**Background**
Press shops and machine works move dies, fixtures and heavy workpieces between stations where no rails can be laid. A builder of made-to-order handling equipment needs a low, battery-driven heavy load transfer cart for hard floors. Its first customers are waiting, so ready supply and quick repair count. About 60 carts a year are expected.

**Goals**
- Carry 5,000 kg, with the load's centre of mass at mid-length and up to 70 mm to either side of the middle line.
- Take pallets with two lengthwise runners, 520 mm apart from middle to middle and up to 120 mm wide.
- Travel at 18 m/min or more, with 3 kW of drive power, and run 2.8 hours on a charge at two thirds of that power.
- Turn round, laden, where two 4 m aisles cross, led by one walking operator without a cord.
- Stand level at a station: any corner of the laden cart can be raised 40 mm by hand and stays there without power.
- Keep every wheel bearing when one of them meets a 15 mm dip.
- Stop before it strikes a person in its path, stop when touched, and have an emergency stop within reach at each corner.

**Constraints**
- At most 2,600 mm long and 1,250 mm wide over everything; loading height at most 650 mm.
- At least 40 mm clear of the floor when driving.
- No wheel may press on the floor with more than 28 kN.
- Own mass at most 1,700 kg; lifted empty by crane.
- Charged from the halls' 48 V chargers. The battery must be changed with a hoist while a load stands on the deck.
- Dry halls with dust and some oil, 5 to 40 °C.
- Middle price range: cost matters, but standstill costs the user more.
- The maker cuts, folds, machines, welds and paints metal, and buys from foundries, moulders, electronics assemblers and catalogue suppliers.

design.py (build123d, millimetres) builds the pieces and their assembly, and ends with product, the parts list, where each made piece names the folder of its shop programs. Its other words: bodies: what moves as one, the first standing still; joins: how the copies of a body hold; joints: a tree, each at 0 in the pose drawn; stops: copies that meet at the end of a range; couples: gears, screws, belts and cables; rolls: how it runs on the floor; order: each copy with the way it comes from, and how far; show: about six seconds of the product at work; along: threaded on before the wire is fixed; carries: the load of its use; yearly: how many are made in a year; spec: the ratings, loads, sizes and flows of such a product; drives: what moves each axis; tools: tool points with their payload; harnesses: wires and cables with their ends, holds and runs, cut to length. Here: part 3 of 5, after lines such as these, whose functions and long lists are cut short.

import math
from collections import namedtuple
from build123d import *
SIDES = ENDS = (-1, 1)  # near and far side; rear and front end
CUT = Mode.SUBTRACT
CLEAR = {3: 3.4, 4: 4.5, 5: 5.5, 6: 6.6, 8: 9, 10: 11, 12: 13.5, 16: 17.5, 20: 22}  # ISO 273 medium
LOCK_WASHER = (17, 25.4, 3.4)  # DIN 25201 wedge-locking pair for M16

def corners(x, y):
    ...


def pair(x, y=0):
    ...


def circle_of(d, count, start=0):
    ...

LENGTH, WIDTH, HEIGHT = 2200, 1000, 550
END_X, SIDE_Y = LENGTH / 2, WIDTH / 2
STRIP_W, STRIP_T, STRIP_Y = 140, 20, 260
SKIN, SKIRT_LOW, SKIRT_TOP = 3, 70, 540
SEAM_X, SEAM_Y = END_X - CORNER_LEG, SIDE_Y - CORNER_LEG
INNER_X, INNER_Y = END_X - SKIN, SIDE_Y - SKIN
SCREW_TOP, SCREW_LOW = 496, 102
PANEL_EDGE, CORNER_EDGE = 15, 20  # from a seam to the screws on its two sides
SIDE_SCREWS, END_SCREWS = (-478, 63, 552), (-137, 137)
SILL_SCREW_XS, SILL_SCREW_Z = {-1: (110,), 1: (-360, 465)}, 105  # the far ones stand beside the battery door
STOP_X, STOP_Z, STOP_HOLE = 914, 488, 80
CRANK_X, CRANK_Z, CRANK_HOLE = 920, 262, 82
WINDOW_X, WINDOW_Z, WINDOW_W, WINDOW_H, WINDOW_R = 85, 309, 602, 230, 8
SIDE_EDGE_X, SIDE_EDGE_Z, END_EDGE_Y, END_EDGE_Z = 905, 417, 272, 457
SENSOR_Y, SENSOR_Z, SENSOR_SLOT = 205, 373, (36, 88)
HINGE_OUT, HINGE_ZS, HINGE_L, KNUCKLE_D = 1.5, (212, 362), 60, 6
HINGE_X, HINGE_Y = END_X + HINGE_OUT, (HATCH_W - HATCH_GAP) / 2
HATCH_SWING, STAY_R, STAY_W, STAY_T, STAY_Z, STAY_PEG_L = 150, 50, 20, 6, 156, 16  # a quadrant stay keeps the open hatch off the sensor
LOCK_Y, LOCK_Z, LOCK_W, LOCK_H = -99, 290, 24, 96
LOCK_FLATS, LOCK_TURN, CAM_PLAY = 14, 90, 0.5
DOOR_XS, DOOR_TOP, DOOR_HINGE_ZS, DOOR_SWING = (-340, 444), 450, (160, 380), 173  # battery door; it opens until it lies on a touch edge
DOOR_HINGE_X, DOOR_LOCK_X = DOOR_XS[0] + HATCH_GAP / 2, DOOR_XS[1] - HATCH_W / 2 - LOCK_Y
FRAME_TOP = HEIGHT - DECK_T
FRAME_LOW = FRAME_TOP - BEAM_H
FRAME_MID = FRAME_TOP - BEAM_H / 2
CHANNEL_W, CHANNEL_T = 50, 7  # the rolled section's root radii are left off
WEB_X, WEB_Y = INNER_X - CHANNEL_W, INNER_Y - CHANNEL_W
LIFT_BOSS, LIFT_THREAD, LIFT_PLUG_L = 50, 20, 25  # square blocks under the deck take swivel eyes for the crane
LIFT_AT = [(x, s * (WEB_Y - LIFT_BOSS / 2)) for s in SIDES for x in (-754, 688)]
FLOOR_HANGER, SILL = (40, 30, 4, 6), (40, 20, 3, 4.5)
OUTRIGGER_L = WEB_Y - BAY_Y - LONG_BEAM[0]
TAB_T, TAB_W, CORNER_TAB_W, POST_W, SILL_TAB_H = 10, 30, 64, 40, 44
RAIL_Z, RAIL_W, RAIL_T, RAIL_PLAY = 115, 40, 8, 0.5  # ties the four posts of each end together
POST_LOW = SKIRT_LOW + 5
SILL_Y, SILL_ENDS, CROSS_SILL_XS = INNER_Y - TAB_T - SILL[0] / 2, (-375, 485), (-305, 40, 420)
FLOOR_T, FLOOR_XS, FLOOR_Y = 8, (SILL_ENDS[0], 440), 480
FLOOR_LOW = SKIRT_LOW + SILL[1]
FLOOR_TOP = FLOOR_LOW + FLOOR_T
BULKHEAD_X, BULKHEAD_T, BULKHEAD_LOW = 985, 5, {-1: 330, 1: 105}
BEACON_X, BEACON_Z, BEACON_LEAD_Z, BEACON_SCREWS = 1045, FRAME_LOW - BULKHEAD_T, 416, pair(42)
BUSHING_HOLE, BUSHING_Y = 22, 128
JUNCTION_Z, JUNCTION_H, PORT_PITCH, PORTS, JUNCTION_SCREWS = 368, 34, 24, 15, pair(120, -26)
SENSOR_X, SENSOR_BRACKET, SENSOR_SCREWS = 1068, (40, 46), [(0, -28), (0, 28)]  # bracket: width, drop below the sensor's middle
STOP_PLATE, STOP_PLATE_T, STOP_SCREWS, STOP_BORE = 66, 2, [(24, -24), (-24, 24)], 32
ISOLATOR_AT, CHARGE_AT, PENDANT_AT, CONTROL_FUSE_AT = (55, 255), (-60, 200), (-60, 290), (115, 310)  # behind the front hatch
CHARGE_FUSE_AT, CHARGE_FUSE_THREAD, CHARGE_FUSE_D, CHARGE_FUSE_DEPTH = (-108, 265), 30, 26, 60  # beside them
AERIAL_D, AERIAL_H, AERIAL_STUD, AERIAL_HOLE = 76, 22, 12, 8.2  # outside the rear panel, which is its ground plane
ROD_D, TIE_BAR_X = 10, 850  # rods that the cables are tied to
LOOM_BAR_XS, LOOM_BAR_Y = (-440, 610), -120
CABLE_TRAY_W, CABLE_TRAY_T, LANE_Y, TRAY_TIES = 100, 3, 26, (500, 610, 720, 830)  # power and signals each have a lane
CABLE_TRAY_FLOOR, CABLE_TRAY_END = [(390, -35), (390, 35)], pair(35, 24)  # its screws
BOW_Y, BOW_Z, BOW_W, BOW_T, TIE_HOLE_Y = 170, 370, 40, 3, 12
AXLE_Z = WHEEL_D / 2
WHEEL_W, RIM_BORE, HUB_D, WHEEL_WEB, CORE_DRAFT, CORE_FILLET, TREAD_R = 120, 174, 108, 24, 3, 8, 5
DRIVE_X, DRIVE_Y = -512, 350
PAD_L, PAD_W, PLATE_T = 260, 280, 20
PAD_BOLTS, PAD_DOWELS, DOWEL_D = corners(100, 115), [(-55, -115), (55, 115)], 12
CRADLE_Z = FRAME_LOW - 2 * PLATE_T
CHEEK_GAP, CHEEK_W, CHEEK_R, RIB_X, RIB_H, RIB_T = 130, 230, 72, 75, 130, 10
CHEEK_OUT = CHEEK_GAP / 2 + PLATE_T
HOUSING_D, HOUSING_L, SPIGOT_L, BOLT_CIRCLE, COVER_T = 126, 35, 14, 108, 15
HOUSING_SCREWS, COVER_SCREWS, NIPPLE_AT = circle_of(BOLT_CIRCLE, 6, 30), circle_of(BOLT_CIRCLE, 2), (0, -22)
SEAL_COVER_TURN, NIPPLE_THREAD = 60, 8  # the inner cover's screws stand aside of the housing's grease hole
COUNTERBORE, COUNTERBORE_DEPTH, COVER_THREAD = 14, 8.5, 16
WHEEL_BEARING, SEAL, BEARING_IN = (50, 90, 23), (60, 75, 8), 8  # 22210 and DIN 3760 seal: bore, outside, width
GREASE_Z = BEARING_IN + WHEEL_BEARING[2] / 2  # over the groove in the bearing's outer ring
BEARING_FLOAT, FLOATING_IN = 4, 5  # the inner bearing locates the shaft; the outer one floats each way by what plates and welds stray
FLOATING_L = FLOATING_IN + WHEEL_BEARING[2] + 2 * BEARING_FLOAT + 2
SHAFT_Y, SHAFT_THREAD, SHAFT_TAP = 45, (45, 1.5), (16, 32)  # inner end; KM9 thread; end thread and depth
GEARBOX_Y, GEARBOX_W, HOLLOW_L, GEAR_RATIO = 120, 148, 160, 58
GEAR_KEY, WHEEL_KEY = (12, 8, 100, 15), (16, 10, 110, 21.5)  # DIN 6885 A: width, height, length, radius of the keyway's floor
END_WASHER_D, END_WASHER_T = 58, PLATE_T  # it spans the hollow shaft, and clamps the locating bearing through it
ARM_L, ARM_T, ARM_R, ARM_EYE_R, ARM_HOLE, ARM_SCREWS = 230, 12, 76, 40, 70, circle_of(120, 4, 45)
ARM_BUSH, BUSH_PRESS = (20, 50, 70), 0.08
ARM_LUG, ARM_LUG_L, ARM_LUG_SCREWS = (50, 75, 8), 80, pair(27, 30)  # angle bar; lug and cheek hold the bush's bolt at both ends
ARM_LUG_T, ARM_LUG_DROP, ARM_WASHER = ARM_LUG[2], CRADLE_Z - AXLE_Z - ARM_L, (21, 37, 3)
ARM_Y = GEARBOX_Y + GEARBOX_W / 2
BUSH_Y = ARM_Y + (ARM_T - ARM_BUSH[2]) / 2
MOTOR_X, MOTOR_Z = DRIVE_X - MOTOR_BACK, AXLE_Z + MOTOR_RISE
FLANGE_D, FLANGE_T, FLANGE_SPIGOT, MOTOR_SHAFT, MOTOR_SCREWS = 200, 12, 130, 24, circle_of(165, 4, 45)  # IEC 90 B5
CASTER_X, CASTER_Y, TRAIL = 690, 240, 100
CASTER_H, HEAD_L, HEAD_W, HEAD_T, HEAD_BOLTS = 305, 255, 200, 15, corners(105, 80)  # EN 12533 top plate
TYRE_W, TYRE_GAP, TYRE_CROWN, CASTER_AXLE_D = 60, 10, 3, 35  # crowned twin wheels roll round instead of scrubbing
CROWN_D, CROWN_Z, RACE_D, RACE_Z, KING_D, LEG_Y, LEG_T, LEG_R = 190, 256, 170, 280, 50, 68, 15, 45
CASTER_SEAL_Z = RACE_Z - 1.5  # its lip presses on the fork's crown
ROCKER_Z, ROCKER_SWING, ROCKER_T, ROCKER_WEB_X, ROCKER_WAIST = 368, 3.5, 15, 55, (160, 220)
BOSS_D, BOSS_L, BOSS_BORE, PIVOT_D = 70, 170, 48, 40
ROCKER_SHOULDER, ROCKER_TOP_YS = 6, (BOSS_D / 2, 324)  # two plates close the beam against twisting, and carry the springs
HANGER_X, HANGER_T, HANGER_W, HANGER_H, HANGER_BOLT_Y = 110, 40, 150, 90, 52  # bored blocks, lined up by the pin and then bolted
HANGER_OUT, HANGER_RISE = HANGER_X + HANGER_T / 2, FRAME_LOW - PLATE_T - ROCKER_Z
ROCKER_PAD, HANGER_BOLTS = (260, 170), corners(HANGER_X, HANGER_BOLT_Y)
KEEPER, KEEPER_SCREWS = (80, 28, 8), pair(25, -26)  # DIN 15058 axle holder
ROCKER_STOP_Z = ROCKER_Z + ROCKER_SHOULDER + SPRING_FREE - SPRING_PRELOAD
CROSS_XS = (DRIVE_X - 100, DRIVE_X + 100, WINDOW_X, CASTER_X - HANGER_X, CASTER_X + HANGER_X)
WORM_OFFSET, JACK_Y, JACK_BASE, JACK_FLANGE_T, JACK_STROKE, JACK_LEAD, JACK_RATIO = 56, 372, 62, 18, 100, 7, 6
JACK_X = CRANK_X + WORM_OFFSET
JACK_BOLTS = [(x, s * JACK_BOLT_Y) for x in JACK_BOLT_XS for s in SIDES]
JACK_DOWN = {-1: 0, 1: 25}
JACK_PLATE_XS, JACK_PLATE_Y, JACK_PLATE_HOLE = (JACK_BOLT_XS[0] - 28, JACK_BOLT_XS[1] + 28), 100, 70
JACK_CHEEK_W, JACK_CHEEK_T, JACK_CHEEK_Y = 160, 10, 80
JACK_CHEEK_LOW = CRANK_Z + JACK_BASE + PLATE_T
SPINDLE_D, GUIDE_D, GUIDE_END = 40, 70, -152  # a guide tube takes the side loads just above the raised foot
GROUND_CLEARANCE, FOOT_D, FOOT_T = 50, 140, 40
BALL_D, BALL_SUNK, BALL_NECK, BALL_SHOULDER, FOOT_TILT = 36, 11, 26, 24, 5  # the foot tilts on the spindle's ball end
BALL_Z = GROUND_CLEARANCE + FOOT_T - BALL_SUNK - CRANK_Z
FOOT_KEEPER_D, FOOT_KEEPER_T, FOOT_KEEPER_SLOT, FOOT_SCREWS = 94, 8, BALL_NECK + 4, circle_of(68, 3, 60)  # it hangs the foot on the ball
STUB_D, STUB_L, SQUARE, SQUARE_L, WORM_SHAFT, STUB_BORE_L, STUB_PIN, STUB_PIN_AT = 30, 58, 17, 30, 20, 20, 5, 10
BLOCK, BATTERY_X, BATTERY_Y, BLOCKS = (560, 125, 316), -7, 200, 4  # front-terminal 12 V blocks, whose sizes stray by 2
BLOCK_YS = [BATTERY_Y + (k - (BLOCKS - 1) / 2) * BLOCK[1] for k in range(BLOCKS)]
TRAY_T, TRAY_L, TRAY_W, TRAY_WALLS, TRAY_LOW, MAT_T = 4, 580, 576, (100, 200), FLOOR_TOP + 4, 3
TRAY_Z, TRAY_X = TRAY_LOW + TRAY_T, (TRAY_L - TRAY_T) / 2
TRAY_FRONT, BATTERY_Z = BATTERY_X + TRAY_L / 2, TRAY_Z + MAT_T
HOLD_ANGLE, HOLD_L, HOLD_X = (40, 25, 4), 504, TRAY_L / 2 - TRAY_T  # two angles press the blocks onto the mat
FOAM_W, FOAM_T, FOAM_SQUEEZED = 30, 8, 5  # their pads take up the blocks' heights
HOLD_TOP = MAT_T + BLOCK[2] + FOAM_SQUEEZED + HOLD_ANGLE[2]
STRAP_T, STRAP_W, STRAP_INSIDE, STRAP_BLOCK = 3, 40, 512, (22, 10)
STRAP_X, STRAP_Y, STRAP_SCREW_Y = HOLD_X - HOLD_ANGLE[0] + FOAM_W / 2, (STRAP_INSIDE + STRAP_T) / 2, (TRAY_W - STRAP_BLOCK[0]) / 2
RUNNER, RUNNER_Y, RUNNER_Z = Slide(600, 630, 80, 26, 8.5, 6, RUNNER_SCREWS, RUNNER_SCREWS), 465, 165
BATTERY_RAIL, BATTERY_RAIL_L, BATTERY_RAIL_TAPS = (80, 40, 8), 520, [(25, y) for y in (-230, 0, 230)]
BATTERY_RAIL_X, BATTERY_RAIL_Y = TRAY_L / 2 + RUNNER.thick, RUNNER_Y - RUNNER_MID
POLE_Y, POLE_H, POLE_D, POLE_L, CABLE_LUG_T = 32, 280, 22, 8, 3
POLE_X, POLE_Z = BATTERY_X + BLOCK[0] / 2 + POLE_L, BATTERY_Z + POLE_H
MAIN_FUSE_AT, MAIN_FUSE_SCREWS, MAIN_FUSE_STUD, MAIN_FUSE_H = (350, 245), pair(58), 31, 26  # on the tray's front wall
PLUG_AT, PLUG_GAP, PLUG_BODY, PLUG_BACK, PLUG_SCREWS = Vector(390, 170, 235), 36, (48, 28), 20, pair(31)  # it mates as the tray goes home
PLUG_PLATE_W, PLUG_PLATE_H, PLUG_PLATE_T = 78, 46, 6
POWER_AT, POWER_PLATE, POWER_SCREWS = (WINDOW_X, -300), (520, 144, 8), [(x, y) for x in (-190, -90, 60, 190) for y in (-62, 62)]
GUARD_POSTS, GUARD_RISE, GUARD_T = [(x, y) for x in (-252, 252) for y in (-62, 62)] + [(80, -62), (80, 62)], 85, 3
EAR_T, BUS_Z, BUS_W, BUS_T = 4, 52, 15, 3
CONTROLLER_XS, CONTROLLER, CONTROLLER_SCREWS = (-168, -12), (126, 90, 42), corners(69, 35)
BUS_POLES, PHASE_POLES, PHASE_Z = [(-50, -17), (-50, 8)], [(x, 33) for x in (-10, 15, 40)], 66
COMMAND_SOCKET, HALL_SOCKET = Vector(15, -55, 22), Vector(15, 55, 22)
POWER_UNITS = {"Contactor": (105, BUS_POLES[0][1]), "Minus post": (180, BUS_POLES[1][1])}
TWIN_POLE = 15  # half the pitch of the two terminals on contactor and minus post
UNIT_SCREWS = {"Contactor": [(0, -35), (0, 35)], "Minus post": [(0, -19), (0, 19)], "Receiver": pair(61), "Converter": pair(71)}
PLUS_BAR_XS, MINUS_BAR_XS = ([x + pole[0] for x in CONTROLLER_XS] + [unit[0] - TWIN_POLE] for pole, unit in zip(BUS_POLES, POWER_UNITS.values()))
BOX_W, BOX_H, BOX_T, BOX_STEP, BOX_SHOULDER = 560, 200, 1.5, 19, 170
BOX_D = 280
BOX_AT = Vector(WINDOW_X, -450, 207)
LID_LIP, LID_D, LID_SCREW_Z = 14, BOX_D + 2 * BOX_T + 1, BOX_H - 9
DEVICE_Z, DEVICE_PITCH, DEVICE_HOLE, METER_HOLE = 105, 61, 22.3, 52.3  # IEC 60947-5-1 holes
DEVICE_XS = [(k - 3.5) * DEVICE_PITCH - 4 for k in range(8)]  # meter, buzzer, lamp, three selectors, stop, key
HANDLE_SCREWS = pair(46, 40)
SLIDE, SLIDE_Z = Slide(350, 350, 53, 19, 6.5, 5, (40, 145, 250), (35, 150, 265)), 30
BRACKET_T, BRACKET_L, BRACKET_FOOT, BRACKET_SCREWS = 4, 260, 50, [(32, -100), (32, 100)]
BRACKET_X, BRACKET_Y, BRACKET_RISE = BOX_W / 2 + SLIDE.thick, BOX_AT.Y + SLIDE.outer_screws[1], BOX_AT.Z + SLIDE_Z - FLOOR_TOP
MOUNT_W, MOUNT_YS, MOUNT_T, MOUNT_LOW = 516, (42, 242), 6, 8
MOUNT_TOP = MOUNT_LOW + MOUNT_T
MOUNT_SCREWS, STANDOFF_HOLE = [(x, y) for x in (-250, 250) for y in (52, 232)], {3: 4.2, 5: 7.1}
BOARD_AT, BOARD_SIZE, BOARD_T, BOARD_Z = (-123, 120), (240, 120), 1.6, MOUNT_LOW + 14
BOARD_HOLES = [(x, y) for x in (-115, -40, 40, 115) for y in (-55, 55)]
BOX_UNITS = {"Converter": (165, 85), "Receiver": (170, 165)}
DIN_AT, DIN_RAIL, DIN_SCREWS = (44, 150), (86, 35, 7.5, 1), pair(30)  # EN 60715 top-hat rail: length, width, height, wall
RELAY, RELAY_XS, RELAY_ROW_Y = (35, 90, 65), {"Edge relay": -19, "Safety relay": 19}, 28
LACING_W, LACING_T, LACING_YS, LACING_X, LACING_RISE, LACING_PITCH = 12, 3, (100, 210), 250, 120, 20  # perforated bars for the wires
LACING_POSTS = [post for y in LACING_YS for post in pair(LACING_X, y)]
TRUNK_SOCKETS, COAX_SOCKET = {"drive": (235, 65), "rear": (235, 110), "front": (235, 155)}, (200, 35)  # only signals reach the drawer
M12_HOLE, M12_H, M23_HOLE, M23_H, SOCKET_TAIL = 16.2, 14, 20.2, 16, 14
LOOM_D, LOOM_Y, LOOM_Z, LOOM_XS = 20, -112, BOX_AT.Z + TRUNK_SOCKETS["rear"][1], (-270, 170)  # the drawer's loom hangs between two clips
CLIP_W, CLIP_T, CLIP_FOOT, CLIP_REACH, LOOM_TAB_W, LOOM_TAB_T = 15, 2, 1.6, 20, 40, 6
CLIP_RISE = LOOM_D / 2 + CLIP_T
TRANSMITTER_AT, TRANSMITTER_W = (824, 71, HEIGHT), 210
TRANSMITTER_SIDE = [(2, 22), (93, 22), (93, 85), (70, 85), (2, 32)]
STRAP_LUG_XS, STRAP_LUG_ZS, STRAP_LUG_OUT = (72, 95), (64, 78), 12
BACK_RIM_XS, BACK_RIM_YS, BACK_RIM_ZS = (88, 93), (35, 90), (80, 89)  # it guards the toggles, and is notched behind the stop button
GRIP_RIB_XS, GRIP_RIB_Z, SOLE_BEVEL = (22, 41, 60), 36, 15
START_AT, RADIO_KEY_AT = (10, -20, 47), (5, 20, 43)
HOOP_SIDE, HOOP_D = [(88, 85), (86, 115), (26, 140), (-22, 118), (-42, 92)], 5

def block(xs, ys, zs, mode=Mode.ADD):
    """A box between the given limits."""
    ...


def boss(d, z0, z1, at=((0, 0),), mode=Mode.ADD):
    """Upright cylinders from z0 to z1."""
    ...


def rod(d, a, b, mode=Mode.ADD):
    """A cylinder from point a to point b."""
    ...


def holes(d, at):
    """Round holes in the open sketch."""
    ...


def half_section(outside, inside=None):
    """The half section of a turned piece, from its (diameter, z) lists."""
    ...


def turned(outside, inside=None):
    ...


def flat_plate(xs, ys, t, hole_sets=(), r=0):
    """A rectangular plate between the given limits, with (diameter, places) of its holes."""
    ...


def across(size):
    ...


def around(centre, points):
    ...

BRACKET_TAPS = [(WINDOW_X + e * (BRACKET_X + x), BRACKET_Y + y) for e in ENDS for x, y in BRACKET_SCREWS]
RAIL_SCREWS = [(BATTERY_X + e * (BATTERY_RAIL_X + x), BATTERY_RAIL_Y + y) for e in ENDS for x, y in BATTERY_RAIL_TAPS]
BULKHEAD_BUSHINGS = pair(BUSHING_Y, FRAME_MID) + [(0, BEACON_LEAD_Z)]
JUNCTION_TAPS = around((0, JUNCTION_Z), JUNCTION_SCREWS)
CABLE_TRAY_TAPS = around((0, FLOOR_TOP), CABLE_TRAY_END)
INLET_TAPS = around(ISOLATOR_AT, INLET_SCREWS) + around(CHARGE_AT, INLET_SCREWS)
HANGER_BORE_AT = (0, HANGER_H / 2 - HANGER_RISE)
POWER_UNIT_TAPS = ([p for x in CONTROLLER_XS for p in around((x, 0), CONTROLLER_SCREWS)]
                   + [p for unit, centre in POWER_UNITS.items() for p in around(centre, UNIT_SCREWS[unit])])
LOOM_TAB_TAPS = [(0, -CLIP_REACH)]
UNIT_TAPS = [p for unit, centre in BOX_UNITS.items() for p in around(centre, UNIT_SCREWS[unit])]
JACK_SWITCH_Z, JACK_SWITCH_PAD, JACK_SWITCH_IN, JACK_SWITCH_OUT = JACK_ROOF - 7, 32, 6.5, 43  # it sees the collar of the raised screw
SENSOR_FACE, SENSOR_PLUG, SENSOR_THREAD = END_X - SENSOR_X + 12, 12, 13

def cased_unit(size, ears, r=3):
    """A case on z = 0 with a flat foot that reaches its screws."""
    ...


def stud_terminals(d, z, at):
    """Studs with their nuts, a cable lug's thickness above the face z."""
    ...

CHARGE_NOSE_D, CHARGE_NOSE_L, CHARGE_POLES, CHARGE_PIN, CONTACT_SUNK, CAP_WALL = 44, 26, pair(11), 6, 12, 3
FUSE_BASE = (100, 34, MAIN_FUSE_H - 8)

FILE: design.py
def make_fuse_cover():
    length, w, h = FUSE_BASE
    with BuildPart() as lid:
        block(across(length - 6), across(w + 3), (h - 6, MAIN_FUSE_H + 19))
        block(across(length), across(w), (0, MAIN_FUSE_H + 17.5), CUT)
    return lid.part


def connector_body():
    """A flange on z = 0, and the cable housing that reaches back through the plate."""
    with BuildPart() as body:
        with BuildSketch():
            RectangleRounded(PLUG_PLATE_W - 4, PLUG_PLATE_H - 8, 4)
            holes(CLEAR[4], PLUG_SCREWS)
        extrude(amount=EAR_T)
        with BuildSketch():
            RectangleRounded(*PLUG_BODY, 3)
        extrude(amount=-PLUG_BACK)
    return body.part


def make_battery_plug():
    with BuildPart() as plug:
        add(connector_body())
        block(across(PLUG_BODY[0] - 6), across(PLUG_BODY[1] - 6), (0, PLUG_GAP - 8))
        chamfer(plug.edges().group_by(Axis.Z)[-1], 4)
    return plug.part


def make_battery_socket():
    with BuildPart() as socket:
        add(connector_body())
        block(across(PLUG_BODY[0] + 2), across(PLUG_BODY[1] + 2), (0, PLUG_GAP - 7))
        block(across(PLUG_BODY[0] - 4), across(PLUG_BODY[1] - 4), (5, PLUG_GAP), CUT)
    return socket.part


def make_pole_boot():
    wall, depth, spout = 3, 22, 32
    with BuildPart() as boot:
        boss(POLE_D + 2 * wall, 0, depth)
        block(across(POLE_D + wall), (-spout, 0), (0, depth))
        boss(POLE_D - 0.7, 0, depth - 2, mode=CUT)  # it stretches over the post
        block(across(POLE_D - 1), (-spout, 0), (2, depth - 2), CUT)
    return boot.part


def make_battery_block():
    length, w, h = BLOCK
    with BuildPart() as battery:
        block(across(length), across(w), (0, h))
        chamfer(battery.edges(), 4)
        for y in (-POLE_Y, POLE_Y):
            rod(POLE_D, (length / 2, y, POLE_H), (length / 2 + POLE_L, y, POLE_H))
            rod(8, (length / 2 - 8, y, POLE_H), (length / 2 + POLE_L, y, POLE_H), CUT)
    return battery.part


# Hatch fittings

def hinge_leaf(way, knuckles):
    """A cranked weld-on leaf; the pin lies along Y, and the leaf reaches behind the sheet toward way."""
    back, step = INNER_X - HINGE_X, HINGE_L / 5
    with BuildPart() as leaf:
        block((way, way * 26), across(HINGE_L), (back - 2, back))
        for k in knuckles:
            ys = (k * step - HINGE_L / 2 + 0.1, (k + 1) * step - HINGE_L / 2 - 0.1)
            rod(KNUCKLE_D, (0, ys[0], 0), (0, ys[1], 0))
            block((way, way * 2.8), ys, (back, 0))
        rod(3 if way > 0 else 3.1, (0, 0.1 - HINGE_L / 2, 0), (0, HINGE_L / 2 - 0.1, 0), Mode.ADD if way > 0 else CUT)
    return leaf.part


def make_fixed_leaf():
    return hinge_leaf(1, (0, 2, 4))


def make_moving_leaf():
    return hinge_leaf(-1, (1, 3))


LOCK_BARREL, CAM_T = 14, 3


def make_lock_body():
    with BuildPart() as lock:
        with BuildSketch():
            RectangleRounded(LOCK_W, LOCK_H, 2)
            SlotOverall(LOCK_H + 12, 8, rotation=90)
        extrude(amount=2)
        boss(16, -LOCK_BARREL, 0)
        for s in SIDES:
            block((s * LOCK_FLATS / 2, s * LOCK_FLATS), across(16), (-LOCK_BARREL, 0), CUT)
        Hole(5.05)
    return lock.part


def make_lock_handle():
    with BuildPart() as handle:
        with BuildSketch(Plane.XY.offset(2.05)):
            with Locations((0, -14)):
                RectangleRounded(LOCK_W - 8, 56, 3)
        extrude(amount=3)
        boss(10, -LOCK_BARREL - 0.1, 3)
        block(across(7), across(7), (-LOCK_BARREL - CAM_T, 0))
        boss(5, -LOCK_BARREL - CAM_T, -5, mode=CUT)
    return handle.part


def make_lock_cam():
    top = -LOCK_BARREL - 0.1
    with BuildPart() as cam:
        block((-22, 9), across(18), (top - CAM_T, top))
        block((-22, -19), across(18), (top, -2 * SKIN - CAM_PLAY))
        block((-40, -19), across(18), (-2 * SKIN - CAM_PLAY - CAM_T, -2 * SKIN - CAM_PLAY))
        block(across(7), across(7), (top - CAM_T, top), CUT)
    return cam.part


# Panel devices: the head stands on z = 0, and the M22 body passes through the panel

DEVICE_DEPTH, LEGEND_T = 40, 1


def device(head):
    with BuildPart() as body:
        revolve(half_section([(20, -DEVICE_DEPTH), (20, -16), (22, -16), (22, 0), *head]), Axis.Z)
    return body.part


def make_stop_button():
    with BuildPart() as button:
        add(device([(29, 0), (29, 10), (20, 12), (20, 20), (40, 22), (40, 34)]))
        fillet(button.edges().sort_by(Axis.Z)[-1], 6)
    return button.part


def make_lamp():
    with BuildPart() as lamp:
        add(device([(29, 0), (29, 15)]))
        fillet(lamp.edges().sort_by(Axis.Z)[-1], 5)
    return lamp.part


def make_buzzer():
    with BuildPart() as buzzer:
        add(device([(29, 0), (29, 13), (26, 15)]))
        boss(3, 12, 15, circle_of(14, 6) + [(0, 0)], CUT)
    return buzzer.part


def make_selector():
    with BuildPart() as selector:
        add(device([(29, 0), (29, 8), (24, 10), (24, 13)]))
        with BuildSketch(Plane.XY.offset(13)):
            SlotOverall(27, 8, rotation=45)
        extrude(amount=14)
    return selector.part


def make_key_switch():
    return device([(29, 0), (29, 8), (24, 11), (18, 11), (18, 16)])


def make_keys():
    with BuildPart() as keys:  # one key in the lock, its twin hanging on the ring
        block(across(2), across(8), (16, 24))
        rod(20, (-1, 0, 32), (1, 0, 32))
        with Locations((0, -14, 35)):
            Torus(10, 0.8)
        rod(20, (-1, -30, 35), (1, -30, 35))
        block(across(2), (-64, -38), (32, 39))
    return keys.part


def make_legend_plate():
    return flat_plate(across(28), (-14, 32), LEGEND_T, [(DEVICE_HOLE, [(0, 0)])], 2)


def make_battery_meter():
    with BuildPart() as meter:
        revolve(half_section([(48, -DEVICE_DEPTH), (48, -16), (52, -16), (52, 0), (56, 0), (56, 4), (52, 7), (44, 7), (42, 4)]), Axis.Z)
        add(make_meter_display(), mode=CUT)
    return meter.part


def make_meter_display():
    with BuildPart() as display:
        block(across(30), across(26), (0, 2))
        block(across(26), across(22), (2, 4))
    return display.part


def make_drop_handle():
    x, drop, out = HANDLE_SCREWS[1][0], 22, 14
    with BuildPart() as handle:
        with BuildLine() as line:
            FilletPolyline((-x, 0, out - 2), (-x, -drop, out), (x, -drop, out), (x, 0, out - 2), radius=8)
        with BuildSketch(Plane(line.line @ 0, z_dir=line.line % 0)):
            Circle(3)
        sweep()
        boss(13, 0, out + 3, pair(x))
        boss(4, 0, 10, pair(x), CUT)
    return handle.part


# The ball tracks are drawn as ribs: their place across, and how much lower the member is than the whole slide and thinner than the room in the outer one
INNER_TRACK, MIDDLE_TRACK = ((4, 7), 33, 3.5), ((6, 9), 17, 0.3)


def slide_member(size, start, track):
    """A member with its two ribs and its end stop; x runs from the load outward, y along the travel."""
    ribs, lower, thinner = track
    high = size.high - lower
    block((start, size.thick - size.web - thinner), (0, size.length), across(high))
    block(ribs, (0, size.length), across(high + 6))
    block(ribs, (size.length - 20, size.length - 10), across(high + 10))


def slide_way(size, track):
    (a, b), lower, thinner = track
    high = size.high - lower
    block((0, size.thick - size.web - thinner + 0.3), (0, size.length), across(high + 0.2), CUT)
    block((a - 0.1, b + 0.1), (0, size.length), across(high + 6.2), CUT)
    block((a - 0.1, b + 0.1), (size.length - size.stroke / 2 - 20, size.length - 10), across(high + 10.2), CUT)


def outer_taps(size):
    return [((size.thick, y, 0), (size.thick - size.web, y, 0)) for y in size.outer_screws]


def inner_taps(size):
    return [((0, y, 0), (size.thick - size.web - INNER_TRACK[2], y, 0)) for y in size.inner_screws]


def make_slide_outer(size):
    with BuildPart() as rail:
        block((2, size.thick), (0, size.length), across(size.high))
        slide_way(size, MIDDLE_TRACK)
        for a, b in outer_taps(size):
            rod(size.screw, a, b, CUT)
    return rail.part


def make_slide_middle(size):
    with BuildPart() as rail:
        slide_member(size, 2, MIDDLE_TRACK)
        slide_way(size, INNER_TRACK)
    return rail.part


def make_slide_inner(size):
    with BuildPart() as rail:
        slide_member(size, 0, INNER_TRACK)
        for a, b in inner_taps(size):
            rod(size.screw, a, b, CUT)
    return rail.part


def make_slide_lever():
    with BuildPart() as lever:
        block(across(13), (-28, 0), across(22))
        fillet(lever.edges().filter_by(Axis.X).group_by(Axis.Y)[0], 8)
    return lever.part


# Units on the power plate and in the control box

def make_controller():
    with BuildPart() as controller:
        add(cased_unit(CONTROLLER, CONTROLLER_SCREWS))
        boss(14, 0, BUS_Z, BUS_POLES)
        boss(6, BUS_Z - 12, BUS_Z, BUS_POLES, CUT)
        boss(14, 0, PHASE_Z, PHASE_POLES)
        stud_terminals(6, PHASE_Z, PHASE_POLES)
        rod(14, COMMAND_SOCKET, HALL_SOCKET)
    return controller.part


def twin_poles():
    """A tapped pole for the bus bar, and a stud for cable lugs."""
    boss(16, 0, BUS_Z, pair(TWIN_POLE))
    boss(6, BUS_Z - 12, BUS_Z, [(-TWIN_POLE, 0)], CUT)
    boss(16, BUS_Z, PHASE_Z, [(TWIN_POLE, 0)])
    stud_terminals(8, PHASE_Z, [(TWIN_POLE, 0)])


def make_contactor():
    with BuildPart() as contactor:
        add(cased_unit((58, 56, BUS_Z - 6), UNIT_SCREWS["Contactor"], 24))
        twin_poles()
    return contactor.part


def make_minus_post():
    with BuildPart() as post:
        add(cased_unit((54, 24, BUS_Z - 6), UNIT_SCREWS["Minus post"]))
        twin_poles()
    return post.part


RECEIVER_H, CONVERTER_H, RADIO_PLUG, RADIO_COAX = 42, 38, (-24, -24), (35, 24)


def make_receiver():
    x, y = RADIO_PLUG
    with BuildPart() as receiver:
        add(cased_unit((108, 70, RECEIVER_H - 6), UNIT_SCREWS["Receiver"], 6))
        block((x - 18, x + 18), (y - 6, y + 6), (0, RECEIVER_H))
        boss(8, 0, RECEIVER_H, [RADIO_COAX])
    return receiver.part


def make_converter():
    with BuildPart() as converter:
        add(cased_unit((128, 70, CONVERTER_H - 8), UNIT_SCREWS["Converter"]))
        with Locations((0, 0, CONVERTER_H - 6)), GridLocations(10, 0, 7, 1):
            Box(3, 70, 8)
        for x in (-50, 50):
            block((x - 8, x + 8), (16, 32), (0, CONVERTER_H))
    return converter.part


def make_din_rail():
    length, w, h, t = DIN_RAIL
    with BuildPart() as rail:
        block(across(length), across(w - 8), (0, h))
        block(across(length), across(w), (h - t, h))
        block(across(length), across(w - 8 - 2 * t), (t, h), CUT)
        boss(CLEAR[4], 0, t, DIN_SCREWS, CUT)
    return rail.part


def make_rail_relay():
    (w, length, h), (_, rail_w, _, t) = RELAY, DIN_RAIL
    with BuildPart() as relay:
        block(across(w), across(length), (-4, h))
        chamfer(relay.edges().filter_by(Axis.X).group_by(Axis.Z)[-1], 8)
        block(across(w), across(rail_w), (-t, 0), CUT)
        block(across(w), across(rail_w - 1.2), (-4, 0), CUT)  # its foot hooks under the rail's flanges
    return relay.part


def make_aerial():
    with BuildPart() as aerial:
        boss(AERIAL_D, 0, AERIAL_H)
        fillet(aerial.edges().sort_by(Axis.Z)[-1], 12)
        boss(8, -AERIAL_STUD, 0)
    return aerial.part


# Radio transmitter: x from its low edge, y from its middle

def strap_lugs(zs):
    for s in SIDES:
        block(STRAP_LUG_XS, (s * (TRANSMITTER_W / 2 - 2), s * (TRANSMITTER_W / 2 + STRAP_LUG_OUT)), zs)

def make_transmitter_base():
    with BuildPart() as base:
        block((0, 95), across(TRANSMITTER_W), (0, TRANSMITTER_SIDE[0][1]))
        fillet(base.edges().filter_by(Axis.Z), 8)
        with BuildSketch(Plane.XZ):
            Polygon((0, 0), (SOLE_BEVEL, 0), (0, SOLE_BEVEL), align=None)
        extrude(amount=TRANSMITTER_W / 2, both=True, mode=CUT)
        strap_lugs((0, STRAP_LUG_ZS[0]))  # the strap's clips hang under the case's lugs
    return base.part


def make_transmitter_case():
    with BuildPart() as case:
        with BuildSketch(Plane.XZ):
            Polygon(*TRANSMITTER_SIDE, align=None)
        extrude(amount=TRANSMITTER_W / 2 - 2, both=True)
        fillet(case.edges().filter_by_position(Axis.Z, 23, 90), 3)
        strap_lugs(STRAP_LUG_ZS)
        block(BACK_RIM_XS, across(2 * BACK_RIM_YS[1]), BACK_RIM_ZS)
        block(BACK_RIM_XS, across(2 * BACK_RIM_YS[0]), BACK_RIM_ZS, CUT)
        with BuildSketch(Plane.XZ):
            with Locations(*[(x, GRIP_RIB_Z) for x in GRIP_RIB_XS]):
                SlotOverall(12, 4)
        extrude(amount=TRANSMITTER_W / 2, both=True)
        boss(16, TRANSMITTER_SIDE[-1][1] - 2, START_AT[2], [START_AT[:2]])  # collars of the start button and the key
        rod(16, RADIO_KEY_AT, Vector(RADIO_KEY_AT) + (25, 0, 0))
    return case.part


def make_transmitter_start():
    return turned([(12, 0), (12, 7), (9, 9)])


def make_transmitter_key():
    with BuildPart() as key:
        boss(12, 0, 16)
        rod(18, (0, -3, 24), (0, 3, 24))
    return key.part


def make_transmitter_hoop():
    y = TRANSMITTER_W / 2 - 8
    with BuildPart() as hoop:
        with BuildLine() as line:
            FilletPolyline(*[(x, -y, z) for x, z in HOOP_SIDE], *[(x, y, z) for x, z in HOOP_SIDE[::-1]], radius=10)
        with BuildSketch(Plane(line.line @ 0, z_dir=line.line % 0)):
            Circle(HOOP_D / 2)
        sweep()
        block((70, 100), across(TRANSMITTER_W), (0, HOOP_SIDE[0][1]), CUT)
    return hoop.part


def make_joystick():
    return turned([(46, 0), (44, 6), (34, 8), (32, 14), (22, 16), (16, 24), (21, 38), (17, 42)])


def make_transmitter_toggle():
    return turned([(12, 0), (12, 5), (5, 6), (6, 14)])


def make_transmitter_stop():
    return turned([(12, 0), (12, 3), (20, 3), (20, 7), (16, 9)])


def webbing(path, t, r):
    with BuildSketch(Plane.XZ) as band:
        with BuildLine():
            FilletPolyline(*path, radius=r)
            offset(amount=t / 2)
        make_face()
    return band.sketch


def make_transmitter_strap():
    y, w, t = TRANSMITTER_W / 2 + STRAP_LUG_OUT, 34, 3
    lying = [(96.5, 68), (96.5, 55), (115, t / 2), (236, t / 2)]
    looped = [(96.5, 68), (96.5, 55), (112, t / 2), (140, t / 2), (170, 48), (215, 42), (240, 16), (232, t / 2), (205, t / 2)]
    with BuildPart() as strap:
        extrude(Pos(0, -y, 0) * webbing(lying, t, 8), w, dir=(0, 1, 0))
        extrude(Pos(0, y, 0) * webbing(looped, t, 8), w, dir=(0, -1, 0))
        block((206, 226), (w / 2 - y, y - w / 2), (0, t))
    return strap.part


def make_shoulder_pad():
    with BuildPart() as pad:
        extrude(webbing([(112, 3), (124, 3), (134, 36), (156, 42), (166, 3), (185, 3)], 6, 6), TRANSMITTER_W / 2 - 22, both=True)
    return pad.part


# Where the copies stand: rear before front, near before far

X, Y, UP, DOWN = Vector(1, 0, 0), Vector(0, 1, 0), Vector(0, 0, 1), Vector(0, 0, -1)
FLIP = Rot(0, 180, 0)
QUARTERS = [(e, s) for e in ENDS for s in SIDES]


def at(x, y, z, up=UP, right=X):
    return Plane((x, y, z), x_dir=right, z_dir=up).location


def side(s, x, out, z):
    """Upright, facing out of side s."""
    return at(x, s * out, z, s * Y, -s * X)


def end(e, out, y, z):
    """Upright, facing out of end e."""
    return at(e * out, y, z, e * X, e * Y)


def on(places, points=((0, 0),), z=0, turn=Rot()):
    """A pattern of points at height z on each of the places."""
    return [place * Pos(x, y, z) * turn for place in places for x, y in points]


def stacked(places, zs):
    return [place * Pos(0, 0, z) for place in places for z in zs]


FLANKS, FACES = [side(s, 0, INNER_Y, 0) for s in SIDES], [end(e, INNER_X, 0, 0) for e in ENDS]
BULKHEADS = [end(e, BULKHEAD_X, 0, 0) for e in ENDS]
JUNCTIONS = on(BULKHEADS, [(0, JUNCTION_Z)], turn=FLIP)
CHARGE_INLET = on(BULKHEADS[1:], [CHARGE_AT], BULKHEAD_T, FLIP)
BEACONS = [at(e * BEACON_X, 0, BEACON_Z, UP, -e * Y) for e in ENDS]
SENSORS = [end(e, SENSOR_X, s * SENSOR_Y, SENSOR_Z) for e, s in QUARTERS]
STOPS = [side(s, e * STOP_X, WEB_Y + CHANNEL_T, STOP_Z) * Rot(0, 0, 90 * (e == s)) for e, s in QUARTERS]
EDGES = ([side(s, e * SIDE_EDGE_X, SIDE_Y, SIDE_EDGE_Z) * Rot(0, 0, 180 * (e != s)) for s in SIDES for e in ENDS]
         + [end(e, END_X, s * END_EDGE_Y, END_EDGE_Z) * Rot(0, 0, 180 * (e == s)) for e, s in QUARTERS])
PADS, AXLES = [at(DRIVE_X, s * DRIVE_Y, CRADLE_Z, UP, -s * X) for s in SIDES], [side(s, DRIVE_X, 0, AXLE_Z) for s in SIDES]
OUTER_HUBS, INNER_HUBS = on(AXLES, z=DRIVE_Y + CHEEK_OUT), [at(DRIVE_X, s * (DRIVE_Y - CHEEK_OUT), AXLE_Z, -s * Y, -X) for s in SIDES]


def on_hubs(inner_z, outer_z):
    return [hub * Pos(0, 0, z) for both in zip(INNER_HUBS, OUTER_HUBS) for hub, z in zip(both, (inner_z, outer_z))]


BEARING_SEATS, HUB_FACES = on_hubs(BEARING_IN, FLOATING_IN + BEARING_FLOAT), on_hubs(HOUSING_L, FLOATING_L)
COVERS = [face * Rot(0, 0, turn) for face, turn in zip(HUB_FACES, 2 * (SEAL_COVER_TURN, 0))]
ARM_EYES, ARM_LUGS = on(AXLES, [(0, ARM_L)], BUSH_Y), [at(DRIVE_X, s * BUSH_Y, CRADLE_Z, DOWN, s * X) for s in SIDES]
MOTORS = [end(1, MOTOR_X, s * GEARBOX_Y, MOTOR_Z) for s in SIDES]
PIVOT, SWIVELS = [end(1, CASTER_X, 0, ROCKER_Z)], [at(CASTER_X, s * CASTER_Y, 0) for s in SIDES]
CASTER_WHEELS = stacked([at(CASTER_X - TRAIL, s * CASTER_Y, AXLE_Z, Y) for s in SIDES], across(TYRE_W + TYRE_GAP))
HANGER_FEET = on([at(CASTER_X, 0, ROCKER_Z + HANGER_RISE - HANGER_H)], HANGER_BOLTS, turn=FLIP)
JACKS = [at(e * JACK_X, s * JACK_Y, CRANK_Z, UP, e * X) for e, s in QUARTERS]
SPINDLES = [jack * Pos(0, 0, -JACK_DOWN[e]) for jack, (e, s) in zip(JACKS, QUARTERS)]
FEET = on(SPINDLES, z=BALL_Z + BALL_SUNK, turn=Rot(180, 0, 0))
WORMS = [side(s, e * CRANK_X, 0, CRANK_Z) for e, s in QUARTERS]
BATTERY, FLOOR = [at(BATTERY_X, BATTERY_Y, TRAY_Z)], [at(0, 0, FLOOR_TOP)]
RUNNERS = [at(BATTERY_X + e * TRAY_L / 2, RUNNER_Y, RUNNER_Z, -e * UP, e * X) for e in ENDS]
POLES = [end(1, POLE_X, y + s * POLE_Y, POLE_Z) for y in BLOCK_YS for s in SIDES]
MAIN_FUSE, PLUG, SOCKET = [end(1, TRAY_FRONT, *MAIN_FUSE_AT)], [at(*PLUG_AT, -Y)], [at(*(PLUG_AT - PLUG_GAP * Y), Y, -X)]
POWER = on(FLOOR, [POWER_AT], POWER_PLATE[2])
CLIPS = [at(LOOM_XS[0], LOOM_Y + CLIP_RISE, LOOM_Z, -Y), at(LOOM_XS[1], LOOM_Y, LOOM_Z - CLIP_RISE)]
BOX = [at(*BOX_AT)]
BOX_FACE, BOX_BACK = [at(*BOX_AT, -Y)], [at(*(BOX_AT + Y * BOX_D), -Y)]
MOUNT = on(BOX, z=MOUNT_TOP)
SLIDES = [at(*(BOX_AT + Vector(e * BOX_W / 2, 0, SLIDE_Z)), e * UP, e * X) for e in ENDS]
DEVICES = on(BOX_FACE, [(x, DEVICE_Z) for x in DEVICE_XS])
LOCKS = on(FACES, [(LOCK_Y, LOCK_Z)], SKIN) + [side(1, DOOR_LOCK_X, SIDE_Y, LOCK_Z)]
HINGES = on(FACES, [(HINGE_Y, z) for z in HINGE_ZS], SKIN + HINGE_OUT) + [side(1, DOOR_HINGE_X, SIDE_Y + HINGE_OUT, z) for z in DOOR_HINGE_ZS]
STAYS = [at(e * HINGE_X, e * HINGE_Y, STAY_Z, UP, e * X) for e in ENDS]
TRANSMITTER = [at(*TRANSMITTER_AT)]
SLOPE = [Vector(x, 0, z) for x, z in TRANSMITTER_SIDE[3:]]
TAB_OFF = (CORNER_EDGE - PANEL_EDGE) / 2
CORNER_SCREWS = pair(SEAM_X + CORNER_EDGE, SCREW_TOP)


def slide_screws(slides, size, fixed_t, moving_t):
    """The screws of the outer members, then those of the inner ones."""
    return ([slide * at(size.thick + fixed_t, y, 0, X, Y) for slide in slides for y in size.outer_screws]
            + [slide * at(-moving_t, y, 0, -X, Y) for slide in slides for y in size.inner_screws])


PLACES = {
    "Deck": [at(0, 0, FRAME_TOP)],
    "Deck strip": [end(1, 0, s * STRIP_Y, HEIGHT + STRIP_T / 2) for s in SIDES],
    "Long beam": [end(1, 0, s * STRIP_Y, FRAME_MID) for s in SIDES],
    "Cross beam": [side(1, x, 0, FRAME_MID) for x in CROSS_XS],
    "Outrigger": [side(s, x, WEB_Y - OUTRIGGER_L / 2, FRAME_MID) for s in SIDES for x in CROSS_XS],
    "Side channel": [side(s, 0, WEB_Y, FRAME_MID) for s in SIDES],
    "End channel": [end(e, WEB_X, 0, FRAME_MID) for e in ENDS],
    "Lifting boss": [at(x, y, FRAME_TOP - LIFT_BOSS) for x, y in LIFT_AT],
    "Lifting plug": [at(x, y, HEIGHT - 1) for x, y in LIFT_AT],
    "Skirt tab": [side(s, x, INNER_Y - TAB_T, FRAME_MID) for s in SIDES
                  for x in SIDE_SCREWS] + on(FACES, [(y, FRAME_MID) for y in END_SCREWS], -TAB_T),
    "Corner tab": on(FLANKS, pair(SEAM_X + TAB_OFF, FRAME_MID), -TAB_T) + on(FACES, pair(SEAM_Y + TAB_OFF, FRAME_MID), -TAB_T),
    "Skirt post": on(FLANKS, pair(SEAM_X - PANEL_EDGE, POST_LOW), -TAB_T) + on(FACES, pair(SEAM_Y - PANEL_EDGE, POST_LOW), -TAB_T),
    "End rail": [at(0, 0, RAIL_Z, UP, e * X) for e in ENDS],
    "Drive pad": on(PADS, z=PLATE_T),
    "Rocker pad": [at(CASTER_X, 0, FRAME_LOW - PLATE_T)],
    "Rocker stop": [at(CASTER_X, s * STRIP_Y, ROCKER_STOP_Z) for s in SIDES],
    "Jack cheek": [jack * at(sum(JACK_PLATE_XS) / 2, e * s * y + JACK_CHEEK_T / 2, JACK_CHEEK_LOW - CRANK_Z, -Y)
                   for jack, (e, s) in zip(JACKS, QUARTERS) for y in (-JACK_CHEEK_Y, JACK_CHEEK_Y)],
    "Jack plate": on(JACKS, z=JACK_BASE),
    "Floor hanger": [at(x - e * FLOOR_HANGER[0] / 2, s * SILL_Y, (FRAME_LOW + FLOOR_LOW) / 2) for s in SIDES for e, x in zip(ENDS, SILL_ENDS)],
    "Side sill": [end(1, sum(SILL_ENDS) / 2, s * SILL_Y, SKIRT_LOW + SILL[1] / 2) for s in SIDES],
    "Cross sill": [side(1, x, 0, SKIRT_LOW + SILL[1] / 2) for x in CROSS_SILL_XS],
    "Sill tab": [side(s, x, INNER_Y - TAB_T, POST_LOW) for s in SIDES for x in SILL_SCREW_XS[s]],
    "Floor plate": on(FLOOR, z=-FLOOR_T),
    "Socket post": on(SOCKET, z=-PLUG_PLATE_T),
    "Loom post": on(CLIPS[:1], [(0, -LOOM_Z)], -LOOM_TAB_T),
    "Rear bulkhead": BULKHEADS[:1],
    "Front bulkhead": BULKHEADS[1:],
    "Beacon plate": BEACONS,
    "Sensor bracket": on(SENSORS, z=-BULKHEAD_T),
    "Tie bar": [side(1, e * TIE_BAR_X, 0, FRAME_LOW - ROD_D / 2) for e in ENDS],
    "Loom bar": [end(1, 0, LOOM_BAR_Y, FRAME_LOW - ROD_D / 2)],
    "Cable tray": FLOOR,
    "Cable tray screw": on(FLOOR, CABLE_TRAY_FLOOR, CABLE_TRAY_T),
    "Bulkhead screw": on(BULKHEADS[1:], CABLE_TRAY_TAPS, -CABLE_TRAY_T, FLIP),
    "Cable bow": [at(CROSS_XS[0], 0, BOW_Z, UP, Y)],

    "Cradle top": PADS,
    "Inner cheek": on(AXLES, z=DRIVE_Y - CHEEK_OUT),
    "Outer cheek": on(AXLES, z=DRIVE_Y + CHEEK_GAP / 2),
    "Cradle rib": [pad * end(e, RIB_X, 0, 0) for pad in PADS for e in ENDS],
    "Cradle dowel": on(PADS, PAD_DOWELS, 2),
    "Drive core": on(AXLES, z=DRIVE_Y, turn=Rot(0, 0, 90)),
    "Tread": on(AXLES, z=DRIVE_Y),
    "Tread band": on(AXLES, z=DRIVE_Y),
    "Drive shaft": on(AXLES, z=SHAFT_Y),
    "Wheel key": [axle * at(0, WHEEL_KEY[3], DRIVE_Y, Y, UP) for axle in AXLES],
    "Gear key": [axle * at(0, GEAR_KEY[3], GEARBOX_Y, Y, UP) for axle in AXLES],
    "Shaft sleeve": stacked(AXLES, (GEARBOX_Y + HOLLOW_L / 2, DRIVE_Y + WHEEL_W / 2)),
    "Bearing housing": INNER_HUBS,
    "Floating housing": OUTER_HUBS,
    "Housing screw": on(HUB_FACES, HOUSING_SCREWS, -COUNTERBORE_DEPTH),
    "Shaft seal": on(on_hubs(0, 0), z=SEAL[2] - SPIGOT_L) + on(INNER_HUBS, z=HOUSING_L + 10, turn=FLIP),
    "Wheel bearing inner": BEARING_SEATS,
    "Wheel bearing outer": BEARING_SEATS,
    "Shaft locknut": on(BEARING_SEATS[1::2], z=WHEEL_BEARING[2]),
    "Hub cover": COVERS[1::2],
    "Seal cover": COVERS[::2],
    "Cover screw": on(COVERS, COVER_SCREWS, COVER_T - COUNTERBORE_DEPTH),
    "Grease nipple": on(COVERS[1::2], [NIPPLE_AT], COVER_T) + [hub * end(1, HOUSING_D / 2, 0, GREASE_Z) for hub in INNER_HUBS],
    "Gearbox case": [at(DRIVE_X, s * GEARBOX_Y, AXLE_Z) for s in SIDES],
    "Gearbox output": on(AXLES, z=GEARBOX_Y),
    "Gearbox input": MOTORS,
    "Motor housing": MOTORS,
    "Motor stator": MOTORS,
    "Motor rotor": MOTORS,
    "Motor brake": MOTORS,
    "Hall encoder": MOTORS,
    "Motor screw": on(MOTORS, MOTOR_SCREWS, -FLANGE_T, FLIP),
    "Torque arm": on(AXLES, z=ARM_Y),
    "Arm screw": on(AXLES, ARM_SCREWS, ARM_Y + ARM_T),
    "Arm bush": ARM_EYES,
    "Arm spacer": on(ARM_EYES, z=ARM_BUSH[2]),
    "Arm lug": ARM_LUGS,
    "Lug screw": on(ARM_LUGS, ARM_LUG_SCREWS, ARM_LUG_T),
    "Arm washer": on(ARM_EYES, z=-ARM_LUG_T, turn=FLIP),
    "Arm bolt": on(ARM_EYES, z=-ARM_LUG_T - ARM_WASHER[2], turn=FLIP),
    "End washer": on(AXLES, z=GEARBOX_Y - HOLLOW_L / 2, turn=FLIP),
    "End lock washer": on(AXLES, z=GEARBOX_Y - HOLLOW_L / 2 - END_WASHER_T, turn=FLIP),
    "End bolt": on(AXLES, z=GEARBOX_Y - HOLLOW_L / 2 - END_WASHER_T - LOCK_WASHER[2], turn=FLIP),
    "Cradle washer": on(PADS, PAD_BOLTS, turn=FLIP),
    "Cradle bolt": on(PADS, PAD_BOLTS, -LOCK_WASHER[2], FLIP),

    "Rocker plate": [at(CASTER_X, 0, CASTER_H)],
    "Rocker web": stacked(PIVOT, (-ROCKER_WEB_X - ROCKER_T, ROCKER_WEB_X)),
    "Rocker top": [at(CASTER_X, 0, ROCKER_Z + ROCKER_SHOULDER - ROCKER_T, UP, s * Y) for s in SIDES],
    "Spring peg": [at(CASTER_X, s * STRIP_Y, ROCKER_Z) for s in SIDES],
    "Rocker spring": [at(CASTER_X, s * STRIP_Y, ROCKER_Z + ROCKER_SHOULDER) for s in SIDES],
    "Rocker boss": on(PIVOT, z=-BOSS_L / 2),
    "Rocker bush": on(PIVOT, z=-BOSS_L / 2, turn=FLIP) + on(PIVOT, z=BOSS_L / 2),
    "Rocker hanger": stacked(on(PIVOT, [(0, -HANGER_BORE_AT[1])]), (-HANGER_X, HANGER_X)),
    "Hanger washer": HANGER_FEET,
    "Hanger bolt": on(HANGER_FEET, z=LOCK_WASHER[2]),
    "Rocker pin": on(PIVOT, z=-HANGER_OUT),
    "Pin nipple": on(PIVOT, z=-HANGER_OUT, turn=FLIP),
    "Keeper plate": on(PIVOT, z=HANGER_OUT),
    "Keeper screw": on(PIVOT, KEEPER_SCREWS, HANGER_OUT + KEEPER[2]),
    "Caster washer": on(SWIVELS, HEAD_BOLTS, CASTER_H - HEAD_T, FLIP),
    "Caster nut": on(SWIVELS, HEAD_BOLTS, CASTER_H - HEAD_T - LOCK_WASHER[2], FLIP),
    "Caster bolt": on(SWIVELS, HEAD_BOLTS, CASTER_H + ROCKER_T),
    "Caster head": SWIVELS,
    "Caster seal": on(SWIVELS, z=CASTER_SEAL_Z),
    "Caster fork": SWIVELS,
    "Caster nipple": [swivel * end(1, CROWN_D / 2, 0, (CROWN_Z + RACE_Z) / 2) for swivel in SWIVELS],
    "Caster hub": CASTER_WHEELS,
    "Caster tyre": CASTER_WHEELS,

    "Jack housing": JACKS,
    "Jack worm": on(WORMS, z=JACK_Y),
    "Jack wheel": JACKS,
    "Jack screw": SPINDLES,
    "Jack bush": on(JACKS, z=GUIDE_END),
    "Jack foot": FEET,
    "Foot keeper": on(FEET, z=-FOOT_KEEPER_T),
    "Foot screw": on(FEET, FOOT_SCREWS, FOOT_T - COUNTERBORE_DEPTH),
    "Jack bolt": on(JACKS, JACK_BOLTS, JACK_BASE - JACK_FLANGE_T, FLIP),
    "Jack switch": [jack * end(-1, JACK_SWITCH_PAD, 0, JACK_SWITCH_Z) for jack in JACKS],
    "Crank stub": on(WORMS, z=SIDE_Y - STUB_L),
    "Stub pin": [worm * at(-STUB_D / 2, 0, SIDE_Y - STUB_L + STUB_PIN_AT, X, Y) for worm in WORMS],

    "Stop plate": STOPS,
    "Stop plate screw": on(STOPS, STOP_SCREWS, STOP_PLATE_T),
    "Stop button": on(STOPS, z=STOP_PLATE_T) + on(DEVICES[6:7], z=LEGEND_T),
    "Device nut": on(STOPS, turn=FLIP) + on(DEVICES[1:], z=-BOX_T, turn=FLIP),
    "Distance sensor": SENSORS,
    "Sensor window": on(SENSORS, z=SENSOR_FACE),
    "Sensor screw": on(SENSORS, SENSOR_SCREWS, -BULKHEAD_T, FLIP),
    "Beacon base": on(BEACONS, turn=FLIP),
    "Beacon lens": on(BEACONS, turn=FLIP),
    "Beacon screw": on(BEACONS, BEACON_SCREWS, -EAR_T, FLIP),
    "Junction box": JUNCTIONS[:1],
    "Front junction box": JUNCTIONS[1:],
    "Junction screw": on(BULKHEADS, JUNCTION_TAPS, -EAR_T, FLIP),
    "Cable bushing": on(BULKHEADS, BULKHEAD_BUSHINGS, turn=FLIP) + on(FACES, pair(BUSHING_Y, FRAME_MID), CHANNEL_T - CHANNEL_W),
    "Isolator": on(BULKHEADS[1:], [ISOLATOR_AT], BULKHEAD_T, FLIP),
    "Charging socket": CHARGE_INLET,
    "Charge contact": on(CHARGE_INLET, CHARGE_POLES, CONTACT_SUNK - CHARGE_NOSE_L),
    "Charge cap": CHARGE_INLET,
    "Charge fuse": on(BULKHEADS[1:], [CHARGE_FUSE_AT], BULKHEAD_T),
    "Charge fuse nut": on(BULKHEADS[1:], [CHARGE_FUSE_AT], turn=FLIP),
    "Inlet screw": on(BULKHEADS[1:], INLET_TAPS, BULKHEAD_T + EAR_T),
    "M12 socket": on(BULKHEADS[1:], [PENDANT_AT], BULKHEAD_T),
    "Pendant cap": on(BULKHEADS[1:], [PENDANT_AT], BULKHEAD_T + M12_H),
    "Control fuse": on(BULKHEADS[1:], [CONTROL_FUSE_AT], BULKHEAD_T),
    "M16 nut": on(LOCKS, z=-SKIN, turn=FLIP) + on(BULKHEADS[1:], [PENDANT_AT, CONTROL_FUSE_AT], turn=FLIP),
    "Aerial": on(FACES[:1], [(0, FRAME_MID)], SKIN),
    "Aerial nut": on(BOX_BACK, [COAX_SOCKET], BOX_T) + on(FACES[:1], [(0, FRAME_MID)], turn=FLIP),
    "Aerial bushing": on(BULKHEADS[:1], [(0, FRAME_MID)], turn=FLIP) + on(FACES[:1], [(0, FRAME_MID)], CHANNEL_T - CHANNEL_W),

    "Battery tray": on(BATTERY, z=-TRAY_T),
    "Tray grip": [side(1, BATTERY_X, BATTERY_Y + TRAY_W / 2 - TRAY_T, TRAY_Z)],
    "Strap block": on(BATTERY, corners(STRAP_X, STRAP_SCREW_Y)),
    "Strap screw": on(BATTERY, corners(STRAP_X, STRAP_SCREW_Y), STRAP_BLOCK[1] + STRAP_T),
    "Battery mat": BATTERY,
    "Battery block": [at(BATTERY_X, y, BATTERY_Z) for y in BLOCK_YS],
    "Battery strap": on(BATTERY, pair(STRAP_X), turn=Rot(0, 0, 90)),
    "Strap angle": [at(BATTERY_X + e * HOLD_X, BATTERY_Y, TRAY_Z + HOLD_TOP, DOWN, -e * X) for e in ENDS],
    "Strap pad": on(BATTERY, pair(STRAP_X), HOLD_TOP - HOLD_ANGLE[2] - FOAM_T),
    "Pole bolt": on(POLES, z=CABLE_LUG_T),
    "Pole boot": on(POLES, z=-POLE_L),
    "Main fuse": MAIN_FUSE,
    "Fuse cover": MAIN_FUSE,
    "Fuse screw": on(MAIN_FUSE, MAIN_FUSE_SCREWS, EAR_T),
    "Plug plate": on(PLUG, z=-PLUG_PLATE_T),
    "Battery plug": PLUG,
    "Battery socket": SOCKET,
    "Socket screw": on(PLUG + SOCKET, PLUG_SCREWS, EAR_T),
    "Battery rail": [at(BATTERY_X + e * BATTERY_RAIL_X, BATTERY_RAIL_Y, FLOOR_TOP, UP, e * X) for e in ENDS],
    "Rail screw": on(FLOOR, RAIL_SCREWS, -FLOOR_T, FLIP),
    "Runner outer": RUNNERS,
    "Runner middle": RUNNERS,
    "Runner inner": RUNNERS,
    "Runner lever": on(RUNNERS, [(8, 0)]),
    "Runner screw": slide_screws(RUNNERS, RUNNER, BATTERY_RAIL[2], TRAY_T),

    "Power plate": on(FLOOR, [POWER_AT]),
    "Power plate screw": on(POWER, POWER_SCREWS),
    "Controller": on(POWER, [(x, 0) for x in CONTROLLER_XS]),
    **{unit: on(POWER, [centre]) for unit, centre in POWER_UNITS.items()},
    "Power unit screw": on(POWER, POWER_UNIT_TAPS, EAR_T),
    "Plus bar": on(POWER, [(0, BUS_POLES[0][1])], BUS_Z),
    "Minus bar": on(POWER, [(0, BUS_POLES[1][1])], BUS_Z),
    "Bar screw": on(POWER, [(x, y) for xs, (_, y) in zip((PLUS_BAR_XS, MINUS_BAR_XS), BUS_POLES) for x in xs], BUS_Z + BUS_T),
    "Guard post": on(POWER, GUARD_POSTS),
    "Power guard": on(POWER, z=GUARD_RISE),
    "Guard screw": on(POWER, GUARD_POSTS, GUARD_RISE + GUARD_T),

    "Slide bracket": [at(WINDOW_X + e * BRACKET_X, BRACKET_Y, FLOOR_TOP, UP, e * X) for e in ENDS],
    "Bracket screw": on(FLOOR, BRACKET_TAPS, BRACKET_T),
    "Slide outer": SLIDES,
    "Slide middle": SLIDES,
    "Slide inner": SLIDES,
    "Lock-in lever": on(SLIDES[:1], [(8, 0)], 14),
    "Lock-out lever": on(SLIDES[1:], [(8, 0)], -14),
    "Slide screw": slide_screws(SLIDES, SLIDE, BRACKET_T, BOX_T),
    "Box shell": on(BOX, [(0, BOX_D / 2)]),
    "Box front": on(BOX_FACE, z=-BOX_T),
    "Box back": BOX_BACK,
    "Lacing post": on(MOUNT, LACING_POSTS),
    "Lacing bar": on(MOUNT, [(0, y) for y in LACING_YS], LACING_RISE),
    "Lacing screw": on(MOUNT, LACING_POSTS, LACING_RISE + LACING_T),
    "Box lid": on(BOX, [(0, LID_D / 2 - BOX_T)], BOX_H),
    "Lid screw": on(BOX_FACE, [(0, LID_SCREW_Z)], BOX_T),
    "Lid nut": on(BOX_FACE, [(0, LID_SCREW_Z)], -BOX_T, FLIP),

    "Plate standoff": on(BOX, MOUNT_SCREWS),
    "Mounting plate": on(BOX, z=MOUNT_LOW),
    "Plate screw": on(MOUNT, MOUNT_SCREWS),
    "Board standoff": on(BOX, around(BOARD_AT, BOARD_HOLES), MOUNT_LOW),
    "Logic board": on(BOX, [BOARD_AT], BOARD_Z),
    "Board screw": on(BOX, around(BOARD_AT, BOARD_HOLES), BOARD_Z + BOARD_T),
    **{unit: on(MOUNT, [centre]) for unit, centre in BOX_UNITS.items()},
    "DIN rail": on(MOUNT, [DIN_AT]),
    **{unit: on(MOUNT, around(DIN_AT, [(x, 0)]), DIN_RAIL[2]) for unit, x in RELAY_XS.items()},
    "Unit screw": on(MOUNT, UNIT_TAPS, EAR_T) + on(MOUNT, around(DIN_AT, DIN_SCREWS), DIN_RAIL[3]),
    "M23 socket": on(BOX_BACK, TRUNK_SOCKETS.values(), turn=FLIP),
    "M20 nut": on(BOX_BACK, TRUNK_SOCKETS.values(), BOX_T),
    "Coax socket": on(BOX_BACK, [COAX_SOCKET], turn=FLIP),
    "Loom tab": on(CLIPS[1:], z=-LOOM_TAB_T),
    "Loom clip": CLIPS,
    "Clip screw": on(CLIPS, LOOM_TAB_TAPS, CLIP_FOOT),
    "Battery meter": DEVICES[:1],
    "Meter display": DEVICES[:1],
    "Meter nut": on(DEVICES[:1], z=-BOX_T, turn=FLIP),
    "Legend plate": DEVICES[1:],
    "Buzzer": on(DEVICES[1:2], z=LEGEND_T),
    "Lamp": on(DEVICES[2:3], z=LEGEND_T),
    "Selector": on(DEVICES[3:4], z=LEGEND_T),
    "Return selector": on(DEVICES[4:6], z=LEGEND_T),
    "Key switch": on(DEVICES[7:], z=LEGEND_T),
    "Keys": on(DEVICES[7:], z=LEGEND_T),
    "Drop handle": on(BOX_FACE, [(0, HANDLE_SCREWS[0][1])]),
    "Handle screw": on(BOX_FACE, HANDLE_SCREWS, -BOX_T, FLIP),

    "Corner": [at(e * END_X, s * SIDE_Y, (SKIRT_LOW + SKIRT_TOP) / 2, *((-s * Y, e * X) if e == s else (-e * X, s * Y))) for e, s in QUARTERS],
    "Near skirt": FLANKS[:1],
    "Far skirt": FLANKS[1:],
    "Rear panel": FACES[:1],
    "Front panel": FACES[1:],
